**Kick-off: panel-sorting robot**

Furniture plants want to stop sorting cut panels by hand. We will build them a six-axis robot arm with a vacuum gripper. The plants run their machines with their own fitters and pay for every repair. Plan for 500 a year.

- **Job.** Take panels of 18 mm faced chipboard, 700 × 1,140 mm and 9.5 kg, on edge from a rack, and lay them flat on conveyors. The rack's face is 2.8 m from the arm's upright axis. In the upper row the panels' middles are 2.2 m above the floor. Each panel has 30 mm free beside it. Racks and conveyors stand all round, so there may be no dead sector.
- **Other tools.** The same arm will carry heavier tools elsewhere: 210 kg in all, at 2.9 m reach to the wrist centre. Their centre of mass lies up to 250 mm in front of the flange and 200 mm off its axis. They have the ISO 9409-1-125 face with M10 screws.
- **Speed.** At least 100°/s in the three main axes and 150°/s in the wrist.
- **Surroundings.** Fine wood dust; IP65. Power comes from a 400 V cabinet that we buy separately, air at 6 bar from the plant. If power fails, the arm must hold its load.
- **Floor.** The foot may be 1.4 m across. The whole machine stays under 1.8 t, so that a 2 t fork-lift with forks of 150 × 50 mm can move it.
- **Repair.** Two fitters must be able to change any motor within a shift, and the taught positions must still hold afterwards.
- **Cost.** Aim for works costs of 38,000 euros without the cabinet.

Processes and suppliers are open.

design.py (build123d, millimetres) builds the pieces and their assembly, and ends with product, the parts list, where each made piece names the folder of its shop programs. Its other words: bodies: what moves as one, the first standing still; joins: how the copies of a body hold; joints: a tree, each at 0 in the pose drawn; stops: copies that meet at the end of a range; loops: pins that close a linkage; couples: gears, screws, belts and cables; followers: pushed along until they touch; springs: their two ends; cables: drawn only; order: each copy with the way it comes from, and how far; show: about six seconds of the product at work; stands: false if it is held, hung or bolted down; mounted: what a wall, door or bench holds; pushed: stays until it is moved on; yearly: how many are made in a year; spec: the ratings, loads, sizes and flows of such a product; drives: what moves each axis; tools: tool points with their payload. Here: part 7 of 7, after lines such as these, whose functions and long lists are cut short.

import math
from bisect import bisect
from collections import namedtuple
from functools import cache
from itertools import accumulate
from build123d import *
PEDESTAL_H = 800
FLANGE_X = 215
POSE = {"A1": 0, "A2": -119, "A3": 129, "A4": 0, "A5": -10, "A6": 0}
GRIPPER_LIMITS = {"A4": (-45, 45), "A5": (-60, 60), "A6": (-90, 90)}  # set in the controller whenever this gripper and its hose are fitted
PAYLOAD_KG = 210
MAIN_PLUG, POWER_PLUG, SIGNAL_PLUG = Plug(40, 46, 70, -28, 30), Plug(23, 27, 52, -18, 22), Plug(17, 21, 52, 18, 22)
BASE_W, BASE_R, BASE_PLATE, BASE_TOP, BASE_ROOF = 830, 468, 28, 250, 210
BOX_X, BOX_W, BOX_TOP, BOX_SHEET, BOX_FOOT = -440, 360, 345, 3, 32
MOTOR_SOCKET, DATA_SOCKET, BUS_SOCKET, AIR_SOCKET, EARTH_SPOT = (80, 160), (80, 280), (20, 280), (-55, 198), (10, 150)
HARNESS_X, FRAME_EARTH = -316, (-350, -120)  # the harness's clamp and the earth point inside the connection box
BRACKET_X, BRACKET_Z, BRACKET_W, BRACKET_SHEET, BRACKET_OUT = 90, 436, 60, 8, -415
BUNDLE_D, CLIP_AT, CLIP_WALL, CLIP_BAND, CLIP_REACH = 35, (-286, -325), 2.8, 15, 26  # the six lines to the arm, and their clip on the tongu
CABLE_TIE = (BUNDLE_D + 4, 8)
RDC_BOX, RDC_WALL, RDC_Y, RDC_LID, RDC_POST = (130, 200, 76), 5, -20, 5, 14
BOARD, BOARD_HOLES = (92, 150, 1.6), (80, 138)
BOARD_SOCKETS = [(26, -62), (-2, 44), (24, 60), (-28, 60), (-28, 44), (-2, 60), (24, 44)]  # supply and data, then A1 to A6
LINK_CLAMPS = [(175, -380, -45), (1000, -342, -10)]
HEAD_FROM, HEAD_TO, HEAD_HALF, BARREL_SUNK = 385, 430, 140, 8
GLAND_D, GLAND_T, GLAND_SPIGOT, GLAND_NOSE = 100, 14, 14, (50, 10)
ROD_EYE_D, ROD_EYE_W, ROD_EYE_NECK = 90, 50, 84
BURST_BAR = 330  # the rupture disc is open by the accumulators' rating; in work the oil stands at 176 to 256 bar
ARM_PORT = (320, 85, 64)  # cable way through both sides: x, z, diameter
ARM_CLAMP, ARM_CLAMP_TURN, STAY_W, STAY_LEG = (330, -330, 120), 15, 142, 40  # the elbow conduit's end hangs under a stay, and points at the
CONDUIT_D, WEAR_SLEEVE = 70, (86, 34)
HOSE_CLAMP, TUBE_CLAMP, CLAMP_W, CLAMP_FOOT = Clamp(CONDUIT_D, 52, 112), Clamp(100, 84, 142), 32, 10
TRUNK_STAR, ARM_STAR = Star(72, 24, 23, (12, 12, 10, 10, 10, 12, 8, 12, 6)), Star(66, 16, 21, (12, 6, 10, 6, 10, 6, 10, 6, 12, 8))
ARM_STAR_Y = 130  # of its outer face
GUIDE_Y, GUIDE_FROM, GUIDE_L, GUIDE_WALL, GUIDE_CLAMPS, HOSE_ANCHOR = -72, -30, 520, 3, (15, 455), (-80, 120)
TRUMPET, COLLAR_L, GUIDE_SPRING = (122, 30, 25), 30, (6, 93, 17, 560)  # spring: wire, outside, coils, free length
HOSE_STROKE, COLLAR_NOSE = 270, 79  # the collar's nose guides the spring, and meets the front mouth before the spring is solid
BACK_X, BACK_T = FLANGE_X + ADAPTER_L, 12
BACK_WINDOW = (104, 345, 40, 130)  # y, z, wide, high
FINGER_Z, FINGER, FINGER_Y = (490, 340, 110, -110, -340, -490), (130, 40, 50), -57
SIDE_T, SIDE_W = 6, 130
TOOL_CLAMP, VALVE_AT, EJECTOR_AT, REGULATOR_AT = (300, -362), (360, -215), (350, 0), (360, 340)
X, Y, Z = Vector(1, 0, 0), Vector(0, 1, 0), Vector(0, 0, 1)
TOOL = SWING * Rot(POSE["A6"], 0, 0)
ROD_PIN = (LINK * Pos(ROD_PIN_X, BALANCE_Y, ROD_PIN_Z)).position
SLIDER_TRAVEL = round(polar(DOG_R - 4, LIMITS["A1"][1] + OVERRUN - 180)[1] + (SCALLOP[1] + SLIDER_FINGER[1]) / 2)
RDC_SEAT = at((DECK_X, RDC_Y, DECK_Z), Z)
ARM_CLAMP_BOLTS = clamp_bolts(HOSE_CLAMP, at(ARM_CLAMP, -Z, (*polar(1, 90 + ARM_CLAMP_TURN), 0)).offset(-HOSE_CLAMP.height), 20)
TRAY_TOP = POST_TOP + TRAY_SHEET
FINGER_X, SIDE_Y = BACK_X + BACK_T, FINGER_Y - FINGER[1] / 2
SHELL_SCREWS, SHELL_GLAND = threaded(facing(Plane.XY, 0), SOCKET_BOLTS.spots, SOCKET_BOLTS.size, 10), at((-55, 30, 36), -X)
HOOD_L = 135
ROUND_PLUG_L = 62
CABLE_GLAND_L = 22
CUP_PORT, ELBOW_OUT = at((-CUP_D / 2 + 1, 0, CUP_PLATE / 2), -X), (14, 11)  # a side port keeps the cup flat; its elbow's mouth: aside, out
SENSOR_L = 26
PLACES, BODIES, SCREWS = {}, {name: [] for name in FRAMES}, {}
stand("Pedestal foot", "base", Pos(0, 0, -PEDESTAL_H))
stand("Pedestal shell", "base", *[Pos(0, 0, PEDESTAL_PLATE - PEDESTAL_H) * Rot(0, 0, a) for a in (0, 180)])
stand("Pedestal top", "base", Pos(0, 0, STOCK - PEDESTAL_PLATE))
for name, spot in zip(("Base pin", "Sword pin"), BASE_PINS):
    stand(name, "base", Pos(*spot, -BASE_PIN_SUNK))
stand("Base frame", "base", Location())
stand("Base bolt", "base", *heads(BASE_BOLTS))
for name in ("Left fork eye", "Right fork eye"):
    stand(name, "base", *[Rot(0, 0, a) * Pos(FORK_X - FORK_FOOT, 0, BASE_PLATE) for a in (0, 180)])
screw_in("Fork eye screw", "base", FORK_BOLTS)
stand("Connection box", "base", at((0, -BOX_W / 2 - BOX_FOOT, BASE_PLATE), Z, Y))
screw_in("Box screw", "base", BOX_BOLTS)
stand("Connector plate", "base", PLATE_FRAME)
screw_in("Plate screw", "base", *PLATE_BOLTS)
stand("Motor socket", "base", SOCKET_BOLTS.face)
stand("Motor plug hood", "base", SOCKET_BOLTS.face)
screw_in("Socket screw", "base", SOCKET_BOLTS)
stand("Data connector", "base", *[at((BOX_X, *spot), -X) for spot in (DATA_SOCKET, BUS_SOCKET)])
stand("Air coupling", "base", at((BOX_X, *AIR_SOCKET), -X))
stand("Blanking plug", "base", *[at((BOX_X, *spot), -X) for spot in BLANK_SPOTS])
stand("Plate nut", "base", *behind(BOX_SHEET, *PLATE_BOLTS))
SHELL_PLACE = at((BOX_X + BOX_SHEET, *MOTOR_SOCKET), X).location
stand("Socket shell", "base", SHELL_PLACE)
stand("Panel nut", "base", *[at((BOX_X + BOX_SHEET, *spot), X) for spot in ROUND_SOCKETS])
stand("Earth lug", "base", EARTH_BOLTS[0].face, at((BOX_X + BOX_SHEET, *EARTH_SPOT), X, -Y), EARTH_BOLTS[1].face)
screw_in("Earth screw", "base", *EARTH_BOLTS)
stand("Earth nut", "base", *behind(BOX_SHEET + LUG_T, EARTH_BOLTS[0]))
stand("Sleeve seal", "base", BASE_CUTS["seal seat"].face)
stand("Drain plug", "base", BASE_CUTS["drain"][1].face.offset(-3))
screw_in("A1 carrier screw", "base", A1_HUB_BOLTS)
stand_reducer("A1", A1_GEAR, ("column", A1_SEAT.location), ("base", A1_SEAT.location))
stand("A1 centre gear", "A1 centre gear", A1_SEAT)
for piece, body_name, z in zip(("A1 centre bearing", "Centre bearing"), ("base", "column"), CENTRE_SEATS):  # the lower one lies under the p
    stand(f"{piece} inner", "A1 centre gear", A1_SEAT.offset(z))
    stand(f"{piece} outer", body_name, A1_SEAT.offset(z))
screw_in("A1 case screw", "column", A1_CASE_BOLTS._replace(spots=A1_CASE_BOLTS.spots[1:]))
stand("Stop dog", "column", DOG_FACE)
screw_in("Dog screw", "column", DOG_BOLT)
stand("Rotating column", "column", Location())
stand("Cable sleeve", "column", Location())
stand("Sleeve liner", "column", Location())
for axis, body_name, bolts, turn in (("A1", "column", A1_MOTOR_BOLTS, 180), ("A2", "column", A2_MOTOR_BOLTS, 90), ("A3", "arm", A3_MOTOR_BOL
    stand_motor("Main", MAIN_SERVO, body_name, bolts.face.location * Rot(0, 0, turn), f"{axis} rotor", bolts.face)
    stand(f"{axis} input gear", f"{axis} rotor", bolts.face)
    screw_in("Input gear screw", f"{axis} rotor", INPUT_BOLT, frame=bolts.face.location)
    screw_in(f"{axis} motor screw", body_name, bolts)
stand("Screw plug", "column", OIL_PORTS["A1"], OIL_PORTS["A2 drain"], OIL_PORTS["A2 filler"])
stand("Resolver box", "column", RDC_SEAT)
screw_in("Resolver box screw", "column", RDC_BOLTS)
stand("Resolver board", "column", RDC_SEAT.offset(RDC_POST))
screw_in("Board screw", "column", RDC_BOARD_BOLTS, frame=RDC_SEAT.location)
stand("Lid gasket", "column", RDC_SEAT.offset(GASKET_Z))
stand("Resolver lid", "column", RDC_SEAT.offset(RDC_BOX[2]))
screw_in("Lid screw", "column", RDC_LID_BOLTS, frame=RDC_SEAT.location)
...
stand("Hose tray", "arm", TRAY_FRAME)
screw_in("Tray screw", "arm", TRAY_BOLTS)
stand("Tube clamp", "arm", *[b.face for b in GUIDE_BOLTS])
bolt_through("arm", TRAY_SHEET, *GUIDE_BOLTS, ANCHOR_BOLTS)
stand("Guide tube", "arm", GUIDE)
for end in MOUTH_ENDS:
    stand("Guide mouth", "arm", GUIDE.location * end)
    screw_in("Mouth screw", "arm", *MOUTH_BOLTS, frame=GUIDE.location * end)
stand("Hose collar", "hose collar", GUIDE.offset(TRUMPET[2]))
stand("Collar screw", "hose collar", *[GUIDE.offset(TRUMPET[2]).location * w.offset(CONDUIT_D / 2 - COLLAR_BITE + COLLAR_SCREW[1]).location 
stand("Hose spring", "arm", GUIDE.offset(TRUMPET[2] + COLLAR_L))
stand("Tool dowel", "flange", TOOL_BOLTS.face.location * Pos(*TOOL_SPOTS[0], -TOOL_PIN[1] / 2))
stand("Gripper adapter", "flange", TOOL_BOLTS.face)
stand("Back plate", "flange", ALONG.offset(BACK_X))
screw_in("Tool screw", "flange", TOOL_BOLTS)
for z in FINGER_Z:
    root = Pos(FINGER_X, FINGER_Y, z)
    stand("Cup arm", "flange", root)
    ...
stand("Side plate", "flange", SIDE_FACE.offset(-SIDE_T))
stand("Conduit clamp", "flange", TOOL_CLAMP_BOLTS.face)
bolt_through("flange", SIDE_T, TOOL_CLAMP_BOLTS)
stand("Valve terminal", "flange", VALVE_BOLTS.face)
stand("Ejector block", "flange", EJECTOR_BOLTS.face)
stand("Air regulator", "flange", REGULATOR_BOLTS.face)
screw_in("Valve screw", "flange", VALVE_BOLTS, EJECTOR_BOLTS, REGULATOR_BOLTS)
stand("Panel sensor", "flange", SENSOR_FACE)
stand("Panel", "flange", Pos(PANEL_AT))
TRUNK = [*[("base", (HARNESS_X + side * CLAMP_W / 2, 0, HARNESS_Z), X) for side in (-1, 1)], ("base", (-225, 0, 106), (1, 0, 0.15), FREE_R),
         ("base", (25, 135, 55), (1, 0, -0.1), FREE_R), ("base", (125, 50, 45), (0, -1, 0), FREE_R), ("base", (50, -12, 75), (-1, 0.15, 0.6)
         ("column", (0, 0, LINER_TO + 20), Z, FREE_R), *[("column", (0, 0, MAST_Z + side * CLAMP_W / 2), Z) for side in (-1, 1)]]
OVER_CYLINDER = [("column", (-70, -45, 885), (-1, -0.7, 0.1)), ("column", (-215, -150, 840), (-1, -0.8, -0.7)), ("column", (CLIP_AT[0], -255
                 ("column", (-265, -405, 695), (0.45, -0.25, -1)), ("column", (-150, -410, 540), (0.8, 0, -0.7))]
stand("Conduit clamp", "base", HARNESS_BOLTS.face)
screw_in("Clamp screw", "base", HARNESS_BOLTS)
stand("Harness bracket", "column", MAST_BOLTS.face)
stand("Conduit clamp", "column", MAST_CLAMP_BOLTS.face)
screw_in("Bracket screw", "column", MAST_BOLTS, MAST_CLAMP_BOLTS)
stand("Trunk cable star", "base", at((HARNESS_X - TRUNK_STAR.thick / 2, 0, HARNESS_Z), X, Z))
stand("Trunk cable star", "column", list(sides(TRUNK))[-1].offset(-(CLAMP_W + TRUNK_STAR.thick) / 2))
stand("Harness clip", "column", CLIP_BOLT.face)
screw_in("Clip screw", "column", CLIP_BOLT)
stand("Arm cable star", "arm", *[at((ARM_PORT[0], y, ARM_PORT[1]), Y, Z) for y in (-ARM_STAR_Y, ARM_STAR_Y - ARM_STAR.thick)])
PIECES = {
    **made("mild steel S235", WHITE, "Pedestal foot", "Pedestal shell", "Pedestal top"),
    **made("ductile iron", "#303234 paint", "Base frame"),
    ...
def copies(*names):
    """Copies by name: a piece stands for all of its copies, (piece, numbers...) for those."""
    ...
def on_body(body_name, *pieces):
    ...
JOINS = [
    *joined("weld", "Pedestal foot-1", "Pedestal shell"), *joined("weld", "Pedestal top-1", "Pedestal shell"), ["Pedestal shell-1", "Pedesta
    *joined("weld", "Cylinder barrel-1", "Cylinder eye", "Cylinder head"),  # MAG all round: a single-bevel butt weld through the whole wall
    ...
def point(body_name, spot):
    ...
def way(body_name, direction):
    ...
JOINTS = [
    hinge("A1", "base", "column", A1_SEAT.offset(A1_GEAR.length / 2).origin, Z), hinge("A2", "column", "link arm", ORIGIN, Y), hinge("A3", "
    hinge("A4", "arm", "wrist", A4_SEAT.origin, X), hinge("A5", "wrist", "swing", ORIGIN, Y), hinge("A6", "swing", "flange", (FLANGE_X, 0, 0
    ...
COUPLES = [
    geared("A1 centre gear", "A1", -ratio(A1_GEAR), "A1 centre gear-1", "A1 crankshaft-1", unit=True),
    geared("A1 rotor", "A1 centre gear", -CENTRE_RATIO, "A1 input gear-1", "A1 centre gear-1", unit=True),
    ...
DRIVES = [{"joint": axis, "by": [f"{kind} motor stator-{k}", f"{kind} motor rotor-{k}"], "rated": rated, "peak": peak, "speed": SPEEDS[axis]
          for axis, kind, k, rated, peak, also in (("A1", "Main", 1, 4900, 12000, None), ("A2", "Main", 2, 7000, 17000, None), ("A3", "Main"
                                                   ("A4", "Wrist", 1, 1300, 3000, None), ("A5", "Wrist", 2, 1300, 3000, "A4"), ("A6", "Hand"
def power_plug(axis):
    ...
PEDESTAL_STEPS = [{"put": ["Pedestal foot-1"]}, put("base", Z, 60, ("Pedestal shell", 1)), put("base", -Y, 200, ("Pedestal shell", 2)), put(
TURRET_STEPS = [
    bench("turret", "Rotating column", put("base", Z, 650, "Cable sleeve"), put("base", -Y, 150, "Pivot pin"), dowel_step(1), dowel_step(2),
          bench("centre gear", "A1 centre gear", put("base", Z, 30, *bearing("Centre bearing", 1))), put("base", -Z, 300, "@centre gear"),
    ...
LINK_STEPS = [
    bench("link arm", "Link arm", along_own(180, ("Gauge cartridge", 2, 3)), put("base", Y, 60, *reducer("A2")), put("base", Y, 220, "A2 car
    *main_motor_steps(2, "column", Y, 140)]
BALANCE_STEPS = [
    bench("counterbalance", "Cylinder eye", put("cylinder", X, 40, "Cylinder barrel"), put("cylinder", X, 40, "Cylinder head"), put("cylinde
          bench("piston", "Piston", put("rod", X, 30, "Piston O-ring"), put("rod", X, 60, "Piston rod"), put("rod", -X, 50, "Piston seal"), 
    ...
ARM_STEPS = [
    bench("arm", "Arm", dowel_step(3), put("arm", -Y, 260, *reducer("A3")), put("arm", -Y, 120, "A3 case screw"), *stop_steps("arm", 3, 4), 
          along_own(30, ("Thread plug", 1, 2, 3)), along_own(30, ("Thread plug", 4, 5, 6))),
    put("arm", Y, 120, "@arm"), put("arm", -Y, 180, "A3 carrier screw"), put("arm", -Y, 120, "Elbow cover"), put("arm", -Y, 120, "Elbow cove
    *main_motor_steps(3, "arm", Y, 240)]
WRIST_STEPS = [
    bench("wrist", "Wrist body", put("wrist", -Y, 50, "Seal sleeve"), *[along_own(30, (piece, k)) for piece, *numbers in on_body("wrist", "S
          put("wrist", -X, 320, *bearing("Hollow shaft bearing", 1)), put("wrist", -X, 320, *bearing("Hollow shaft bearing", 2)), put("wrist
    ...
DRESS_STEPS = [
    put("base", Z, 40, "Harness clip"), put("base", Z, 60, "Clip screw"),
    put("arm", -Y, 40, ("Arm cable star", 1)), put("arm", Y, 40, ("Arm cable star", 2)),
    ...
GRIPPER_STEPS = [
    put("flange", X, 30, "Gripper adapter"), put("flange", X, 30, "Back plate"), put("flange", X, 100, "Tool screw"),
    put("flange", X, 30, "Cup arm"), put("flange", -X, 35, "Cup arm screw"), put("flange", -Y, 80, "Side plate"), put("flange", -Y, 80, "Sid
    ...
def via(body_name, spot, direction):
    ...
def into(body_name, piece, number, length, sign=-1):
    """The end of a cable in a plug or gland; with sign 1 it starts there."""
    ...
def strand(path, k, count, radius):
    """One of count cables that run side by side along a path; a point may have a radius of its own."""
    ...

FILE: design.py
def in_star(path, k, star):
    return strand(path, k, len(star.lines), star.radius)


def cable(d, finish, *through):
    return {"d": d, "finish": finish, "through": list(through)}


def band(size, on, spot, ahead):
    """A sleeve or a tie round a hose or a bundle, drawn as a short piece of cable"""
    return cable(size[0], CONDUIT, *[via(on, Vector(spot) + Vector(ahead).normalized() * side * size[1] / 2, ahead) for side in (-1, 1)])


def to_floor(y, d, reach):
    floor = d / 2 + 1 - PEDESTAL_H
    return [via("base", (-reach + 25, y, -60), (-0.25, 0, -1)), via("base", (-reach, y, -500), -Z), via("base", (-reach - 250, y, floor), -X)]


CONDUIT_Z, CONDUIT_WAY = BRACKET_Z + BRACKET_SHEET + HOSE_CLAMP.height, ARM_CLAMP_BOLTS.face.x_dir
HOSE_Z, HOSE_END = TRAY_TOP + HOSE_CLAMP.height, (TOOL_CLAMP[0] + 25, SIDE_Y - SIDE_T - HOSE_CLAMP.height, TOOL_CLAMP[1])
CONDUIT_START, CONDUIT_END, HOSE_START = (BRACKET_X - 30, BRACKET_OUT, CONDUIT_Z), Vector(ARM_CLAMP) + CONDUIT_WAY * 25, (HOSE_ANCHOR[0] + 30, HOSE_ANCHOR[1], HOSE_Z)
ROUND_COLUMN = [("column", (-335, 175, 640), -Z), ("column", (-350, 110, 450), (-0.2, -1, -0.5)), ("column", (-340, -110, 410), (0.4, -1, -0.1)), ("column", (-150, -365, 412), (1, -0.6, 0.15))]
UP_LINK = [("column", (30, -345, 488), X), ("column", (230, -345, 440), (1, 0.1, 0)), ("link arm", (-30, -300, -60), (1, 0.1, 0.15)), ("link arm", (300, -285, 0), X), ("link arm", (1100, -268, 0), X),
           ("link arm", (1180, -275, 0), (1, -0.15, 0)), ("link arm", (1225, -300, -4), (1, -1.2, -0.2)), ("link arm", (1260, -400, 0), (0.3, -1, 0)), ("arm", (85, -470, -5), (1, 0, 0.3)), ("arm", (262, -300, 50), (0.55, 1, 0.25))]
# The elbow conduit stands out in a loop of more than 1000; over A3's whole range its two clamps are never more than 690 apart.
# The air and bus lines beside it have 700 for a span of 500 at most.
ELBOW_LOOP = [("arm", (55, -555, -115), (-0.3, -1, 0.4)), ("arm", (105, -715, 45), (0.67, -0.22, 0.76)), ("arm", (300, -630, 155), (0.7, 0.87, 0.06))]
THROUGH_ARM = [("arm", (ARM_PORT[0], y, ARM_PORT[1]), Y) for y in (-ARM_STAR_Y - 2, -100, ARM_STAR_Y + 5)]
TO_REAR = [("arm", (290, 190, 120), (-0.7, 0.4, 0.6)), ("arm", (190, 185, 160), -X), ("arm", (-100, 180, 150), (-1, 0, -0.2)), ("arm", (-205, 150, 55), (-0.4, -0.8, -0.6))]
HOSE_FALL = [("arm", (890, -195, 205), (0.78, -0.3, -0.55)), ("wrist", (-185, -232, -8), (0.74, -0.15, -0.66)), ("wrist", (-75, -245, -115), (0.71, -0.02, -0.7)), ("swing", (-5, -236, -222), (0.66, 0.16, -0.73))]
POWER, SIGNAL, EARTH, AIR, CONDUIT = "#2a2b2c rubber", "#56645a rubber", "#b9c24a plastic", "#7f98a8 plastic", "#26282a plastic"


def to_motor(body_name, axis, power):
    """The end of a cable in a motor's power or resolver plug."""
    return into(body_name, *power_plug(axis), (MAIN_PLUG if axis <= 3 else POWER_PLUG).length) if power else into(body_name, "Resolver plug", axis, SIGNAL_PLUG.length)


def arm_lead(k, axis, power):
    """From the conduit's end through the arm to a motor's plug."""
    start = in_star([("arm", CONDUIT_END, CONDUIT_WAY), *THROUGH_ARM], k, ARM_STAR)
    side, plug = (-1, MAIN_PLUG) if power else (1, SIGNAL_PLUG)
    rest = {3: [via("arm", (245, 410, plug.aside), (-0.3, 1, 0)), via("arm", (180, 465, plug.aside), -X)], 6: []}.get(axis)
    if rest is None:
        rest = strand(TO_REAR, k, 4, 9) + ([via("arm", (-225, 10, 35 + 6 * side), -Y)] if axis == 4 else [])
    return (start[:-1] if axis == 6 else start) + rest + [to_motor("arm", axis, power)]


def to_board(gland, socket, sign=-1):
    """Through a gland of the resolver box to a socket on the board; with sign 1 the other way."""
    plug = via("column", RDC_SEAT.from_local_coords((*BOARD_SOCKETS[socket], RDC_POST + BOARD[2] + 5)), Z * sign)
    return [into("column", "Cable gland", gland, CABLE_GLAND_L, sign), into("column", "Cable gland", gland, -10, sign), plug][::-sign]


def from_plate(spot):
    return via("base", (BOX_X + 13, *spot), X)


def from_shell(k):
    """A motor cable leaves the gland of the socket's shell, and turns down to the harness clamp."""
    return strand([("base", (SHELL_PLACE * SHELL_GLAND.location).position, -Y), ("base", (BOX_X + 36, -50, 135), (0.3, 0.2, -1))], k, 6, 14)


def over_cylinder(k, *end):
    """Line k of the trunk, which runs on in the bundle of six over the counterbalance."""
    return in_star(TRUNK, k, TRUNK_STAR) + strand([*TRUNK, *OVER_CYLINDER, *end], k - 1, 6, (BUNDLE_D - max(TRUNK_STAR.lines)) / 2)[len(TRUNK):]


def to_cup(k, z):
    """From an ejector to the elbow of its cup, behind the panel's edge."""
    side, x = math.copysign(1, z), FINGER_X + SIDE_W + 16
    mouth = (TOOL.inverse() * PLACES["Elbow fitting"][k] * Pos(ELBOW_OUT[0], 0, ELBOW_OUT[1])).position
    return [via("flange", (EJECTOR_AT[0] + 33, -96 - abs(z) / 20, side * (70 - abs(z) / 9)), X), *[via("flange", (x, -96 - abs(z) / 12, z * 0.55), Z * side)] * (abs(z) > 200),
            via("flange", (x, -58, z - side * 48), Y), via("flange", mouth, Z * side)]


# Supply, all from the control cabinet:
#   600 V link, six drive channels of 400 V: A1 to A3 20 A (peak 50 A) on 4 mm2, A4 to A6 11 A (peak 30 A) on 1.5 mm2, through the motor connector;
#   24 V, 6 A for the six brakes, one pair in each motor cable, from the drives' brake outputs;
#   24 V, 0.3 A and the data pair for the resolver board, through the first data connector; the board feeds and reads the six resolvers and winding sensors;
#   24 V, 2 A and the field bus for the valve terminal, which feeds the ejectors' valves and vacuum switches and the panel sensor, through the second data connector; air at 6 bar through the air coupling.
# The stop buttons are on the cabinet and the pendant: they cut the drives and the brake supply, so the brakes close. The cabinet also holds every fuse.
# Earth: 16 mm2 to the stud in the connector plate, on to the base frame, and a core in each motor cable to the link that carries the motor.
# The cables run on inside the two conduits, which are corrugated and drawn smooth
CABLES = [
    cable(28, POWER, into("base", "Motor plug hood", 1, HOOD_L, 1), *to_floor(MOTOR_SOCKET[0], 28, 780)),
    *[cable(10, POWER, into("base", "Data connector", k, ROUND_PLUG_L, 1), *to_floor(y, 10, 720)) for k, y in ((1, 130), (2, 30))],
    cable(16, POWER, into("base", "Air coupling", 1, ROUND_PLUG_L, 1), *to_floor(0, 16, 760)),
    cable(7, EARTH, via("base", (BOX_X - 5, EARTH_SPOT[0], EARTH_SPOT[1] - 36), (-0.5, 0, -1)), *to_floor(-30, 7, 700)),
    cable(7, EARTH, via("base", (BOX_X + BOX_SHEET + 5, EARTH_SPOT[0], EARTH_SPOT[1] - 36), -Z), via("base", (BOX_X + 18, -60, 50), -Y), via("base", (FRAME_EARTH[0] - 36, FRAME_EARTH[1], BASE_PLATE + 5), X)),
    cable(12, POWER, *from_shell(0), *in_star(TRUNK, 0, TRUNK_STAR), via("column", (-60, -65, 925), (-1, -1, 0)), to_motor("column", 1, True)),
    cable(12, POWER, *from_shell(5), *in_star(TRUNK, 7, TRUNK_STAR), via("column", (20, 100, 880), (0.2, 1, 0)), via("column", (110, 400, 730), (0.3, 1, -0.3)), via("column", (175, 450, 700), X), to_motor("column", 2, True)),
    *[cable(d, POWER, *from_shell(k), *over_cylinder(k, ("column", CONDUIT_START, X))) for k, d in ((1, 12), (2, 10), (3, 10), (4, 10))],
    cable(6, SIGNAL, from_plate(DATA_SOCKET), via("base", (BOX_X + 70, 12, 215), (0, -0.4, -1)), via("base", (BOX_X + 75, 8, 130), (0.2, 0, -1)), *in_star(TRUNK, 8, TRUNK_STAR), via("column", (-110, -20, 880), (-1, -0.4, 0)), via("column", (-290, -180, 785), (-0.25, 0, -1)), *to_board(2, 0)),
    cable(6, SIGNAL, *to_board(1, 1, 1), via("column", (-320, -180, 790), (0.2, 0, 1)), via("column", (-235, -105, 835), (1, 0.1, 0)), to_motor("column", 1, False)),
    cable(6, SIGNAL, *to_board(7, 2, 1), via("column", (-60, 270, 700), (1, 0.7, -0.15)), via("column", (180, 435, 660), X), to_motor("column", 2, False)),
    *[cable(6, SIGNAL, *to_board(3 + k, 3 + k, 1), *strand([*ROUND_COLUMN, ("column", CONDUIT_START, X)], k, 4, 9)) for k in range(4)],
    *[cable(d, finish, from_plate(spot), *over_cylinder(5 + k), *strand(UP_LINK, k, 2, 7), *in_star(THROUGH_ARM, 8 + k, ARM_STAR),
            *strand([("arm", (290, 215, 190), (-0.4, 0, 1)), ("arm", (130, 150, 315), (-1, -0.2, 0.2)), ("arm", HOSE_START, -X)], k, 2, 8)) for k, (d, finish, spot) in enumerate(((12, AIR, AIR_SOCKET), (8, SIGNAL, BUS_SOCKET)))],
    cable(CONDUIT_D, CONDUIT, via("column", CONDUIT_START, X), via("column", (BRACKET_X + 30, BRACKET_OUT, CONDUIT_Z), X), via("column", (345, -425, 545), (1, 0, 1)),
          *[via("link arm", (x + shift, y - HOSE_CLAMP.height, z), X) for x, y, z in LINK_CLAMPS for shift in (-20, 20)],
          *[via(*spot) for spot in ELBOW_LOOP], via("arm", CONDUIT_END - CONDUIT_WAY * 45, CONDUIT_WAY), via("arm", CONDUIT_END, CONDUIT_WAY)),
    *[cable(12 if axis == 3 else 10, POWER, *arm_lead(2 * axis - 6, axis, True)) for axis in range(3, 7)],
    *[cable(6, SIGNAL, *arm_lead(2 * axis - 5, axis, False)) for axis in range(3, 7)],
    cable(CONDUIT_D, CONDUIT, via("arm", HOSE_START, -X), via("arm", (-345, HOSE_ANCHOR[1] + 8, HOSE_Z - 14), -X), via("arm", (-452, 20, HOSE_Z - 14), -Y), via("arm", (-345, GUIDE_Y - 16, HOSE_Z + 4), (1, 0, 0.2)),
          via("arm", GUIDE.offset(-TRUMPET[1]).origin, X), via("hose collar", GUIDE.offset(TRUMPET[2] + COLLAR_L / 2).origin, X), via("arm", GUIDE.offset(GUIDE_L + TRUMPET[1] - 10).origin, X), *[via(*spot) for spot in HOSE_FALL],
          via("flange", (BACK_X - 10, *HOSE_END[1:]), X), via("flange", HOSE_END, X)),
    *[band(WEAR_SLEEVE, *spot) for spot in HOSE_FALL], *[band(CABLE_TIE, *OVER_CYLINDER[k]) for k in (1, 4, 5)],
    cable(24, POWER, via("flange", HOSE_END, X), via("flange", (400, -215, -345), (0.4, -1, 0.45)), via("flange", (402, -305, -250), (-0.3, -0.3, 1)), via("flange", (315, -295, -180), (-1, 0.45, 0.15)),
          via("flange", (245, -195, -200), (-0.1, 1, -0.25)), via("flange", (VALVE_AT[0] - 33, -108, VALVE_AT[1]), X)),
    # Air goes from the main valve up to the regulator and down to the ejectors; one lead switches each ejector's suction and blow-off, and reads its vacuum switch
    cable(10, AIR, via("flange", (VALVE_AT[0] - 20, -105, VALVE_AT[1] + 75), Z), via("flange", (300, -105, -40), Z), via("flange", (300, -105, 120), Z), via("flange", (REGULATOR_AT[0] - 30, -105, REGULATOR_AT[1] - 38), Z)),
    cable(14, POWER, via("flange", (REGULATOR_AT[0] + 35, -108, REGULATOR_AT[1] - 38), -Z), via("flange", (410, -150, 190), (-0.1, 0, -1)), via("flange", (EJECTOR_AT[0] + 10, -108, EJECTOR_AT[1] + 80), -Z)),
    cable(5, SIGNAL, via("flange", (VALVE_AT[0] + 10, -112, VALVE_AT[1] + 75), Z), via("flange", (EJECTOR_AT[0] + 20, -112, EJECTOR_AT[1] - 80), Z)),
    *[cable(6, POWER, *to_cup(k, z)) for k, z in enumerate(FINGER_Z)],
    cable(5, POWER, into("flange", "Panel sensor", 1, SENSOR_L, 1), via("flange", (205, -45, 320), (0, -1, -0.3)), via("flange", (BACK_X, -BACK_WINDOW[0], 296), X), via("flange", (288, -125, 240), -Z),
          via("flange", (288, -125, -110), -Z), via("flange", (VALVE_AT[0] - 33, -112, VALVE_AT[1] + 50), X)),
]

product = {
    "name": "Six-axis robot arm, 210 kg, 2.9 m, on a pedestal, with panel gripper",
    "yearly": 500,
    "pieces": PIECES,
    "bodies": BODIES,
    "joins": JOINS,
    "joints": JOINTS,
    "loops": [{"between": ["rod", "link arm"], "at": list(ROD_PIN), "axis": way("link arm", Y)}],
    "couples": COUPLES,
    "followers": [{"joint": "trailing stop", "between": ["Stop slider-1", "Stop dog-1"], "pushed": True}],
    "stops": [{"joint": "trailing stop", "at": side * SLIDER_TRAVEL, "between": [buffer, "Base frame-1"]} for side, buffer in zip((1, -1), copies(*on_body("trailing stop", "Buffer")))]
             + [{"joint": "hose collar", "at": end, "between": ["Hose collar-1", mouth]} for end, mouth in zip((0, HOSE_STROKE), copies("Guide mouth"))],
    "springs": [{"copy": "Hose spring-1", "from": ["arm", point("arm", GUIDE.offset(GUIDE_L - TRUMPET[2]).origin)], "to": ["hose collar", point("arm", GUIDE.offset(TRUMPET[2] + COLLAR_L).origin)]},
                {"copy": "Bellows-1", "from": ["cylinder", point("cylinder", (HEAD_TO + GLAND_T, 0, 0))], "to": ["rod", point("rod", (-ROD_EYE_NECK, 0, 0))]}],  # no spring, but a boot that stretches with the rod; the accumulators' gas is the spring
    "drives": DRIVES,
    "tools": [{"on": "Tool flange-1", "at": point("flange", (FLANGE_X, 0, 0)), "payload_kg": PAYLOAD_KG,
               "limits_with_gripper": {axis: [limit - POSE[axis] for limit in limits] for axis, limits in GRIPPER_LIMITS.items()}}],
    "cables": CABLES,
    # The harness is laid in with the cable stars and the dress pack; the counterbalance is pinned on empty and then charged to 180 bar
    "order": [*PEDESTAL_STEPS, *TURRET_STEPS, *LINK_STEPS, *ARM_STEPS, *WRIST_STEPS, *BALANCE_STEPS, *DRESS_STEPS, *GRIPPER_STEPS],
    "show": [
        {"move": {"A2": 44, "A3": -44}, "seconds": 1.1},
        {"move": {"A2": 0, "A3": 0}, "seconds": 0.9},
        {"move": {"A1": -95, "A2": 50, "A3": -20, "A4": 25, "A5": -32, "A6": 68}, "seconds": 1.5},
        {"move": {"A1": 95, "A2": 20, "A3": -40, "A4": 0, "A5": 20, "A6": 0}, "seconds": 2.2},
        {"move": {"A1": 0, "A2": 0, "A3": 0, "A5": 0}, "seconds": 1.3}],
    "stands": False,
    "mounted": ["Pedestal foot-1"],
    "spec": {"grams": 1615000, "volts": 400, "mates": [["Tool flange-1", "PCD 125"]], "loads": [{"in": "Cylinder barrel-1", "bar": BURST_BAR}],
             "ip": 65},  # of motors, gear rooms, resolver box and all terminations: under the open hood the motor socket has a sealed shell, and the data sockets are potted
}
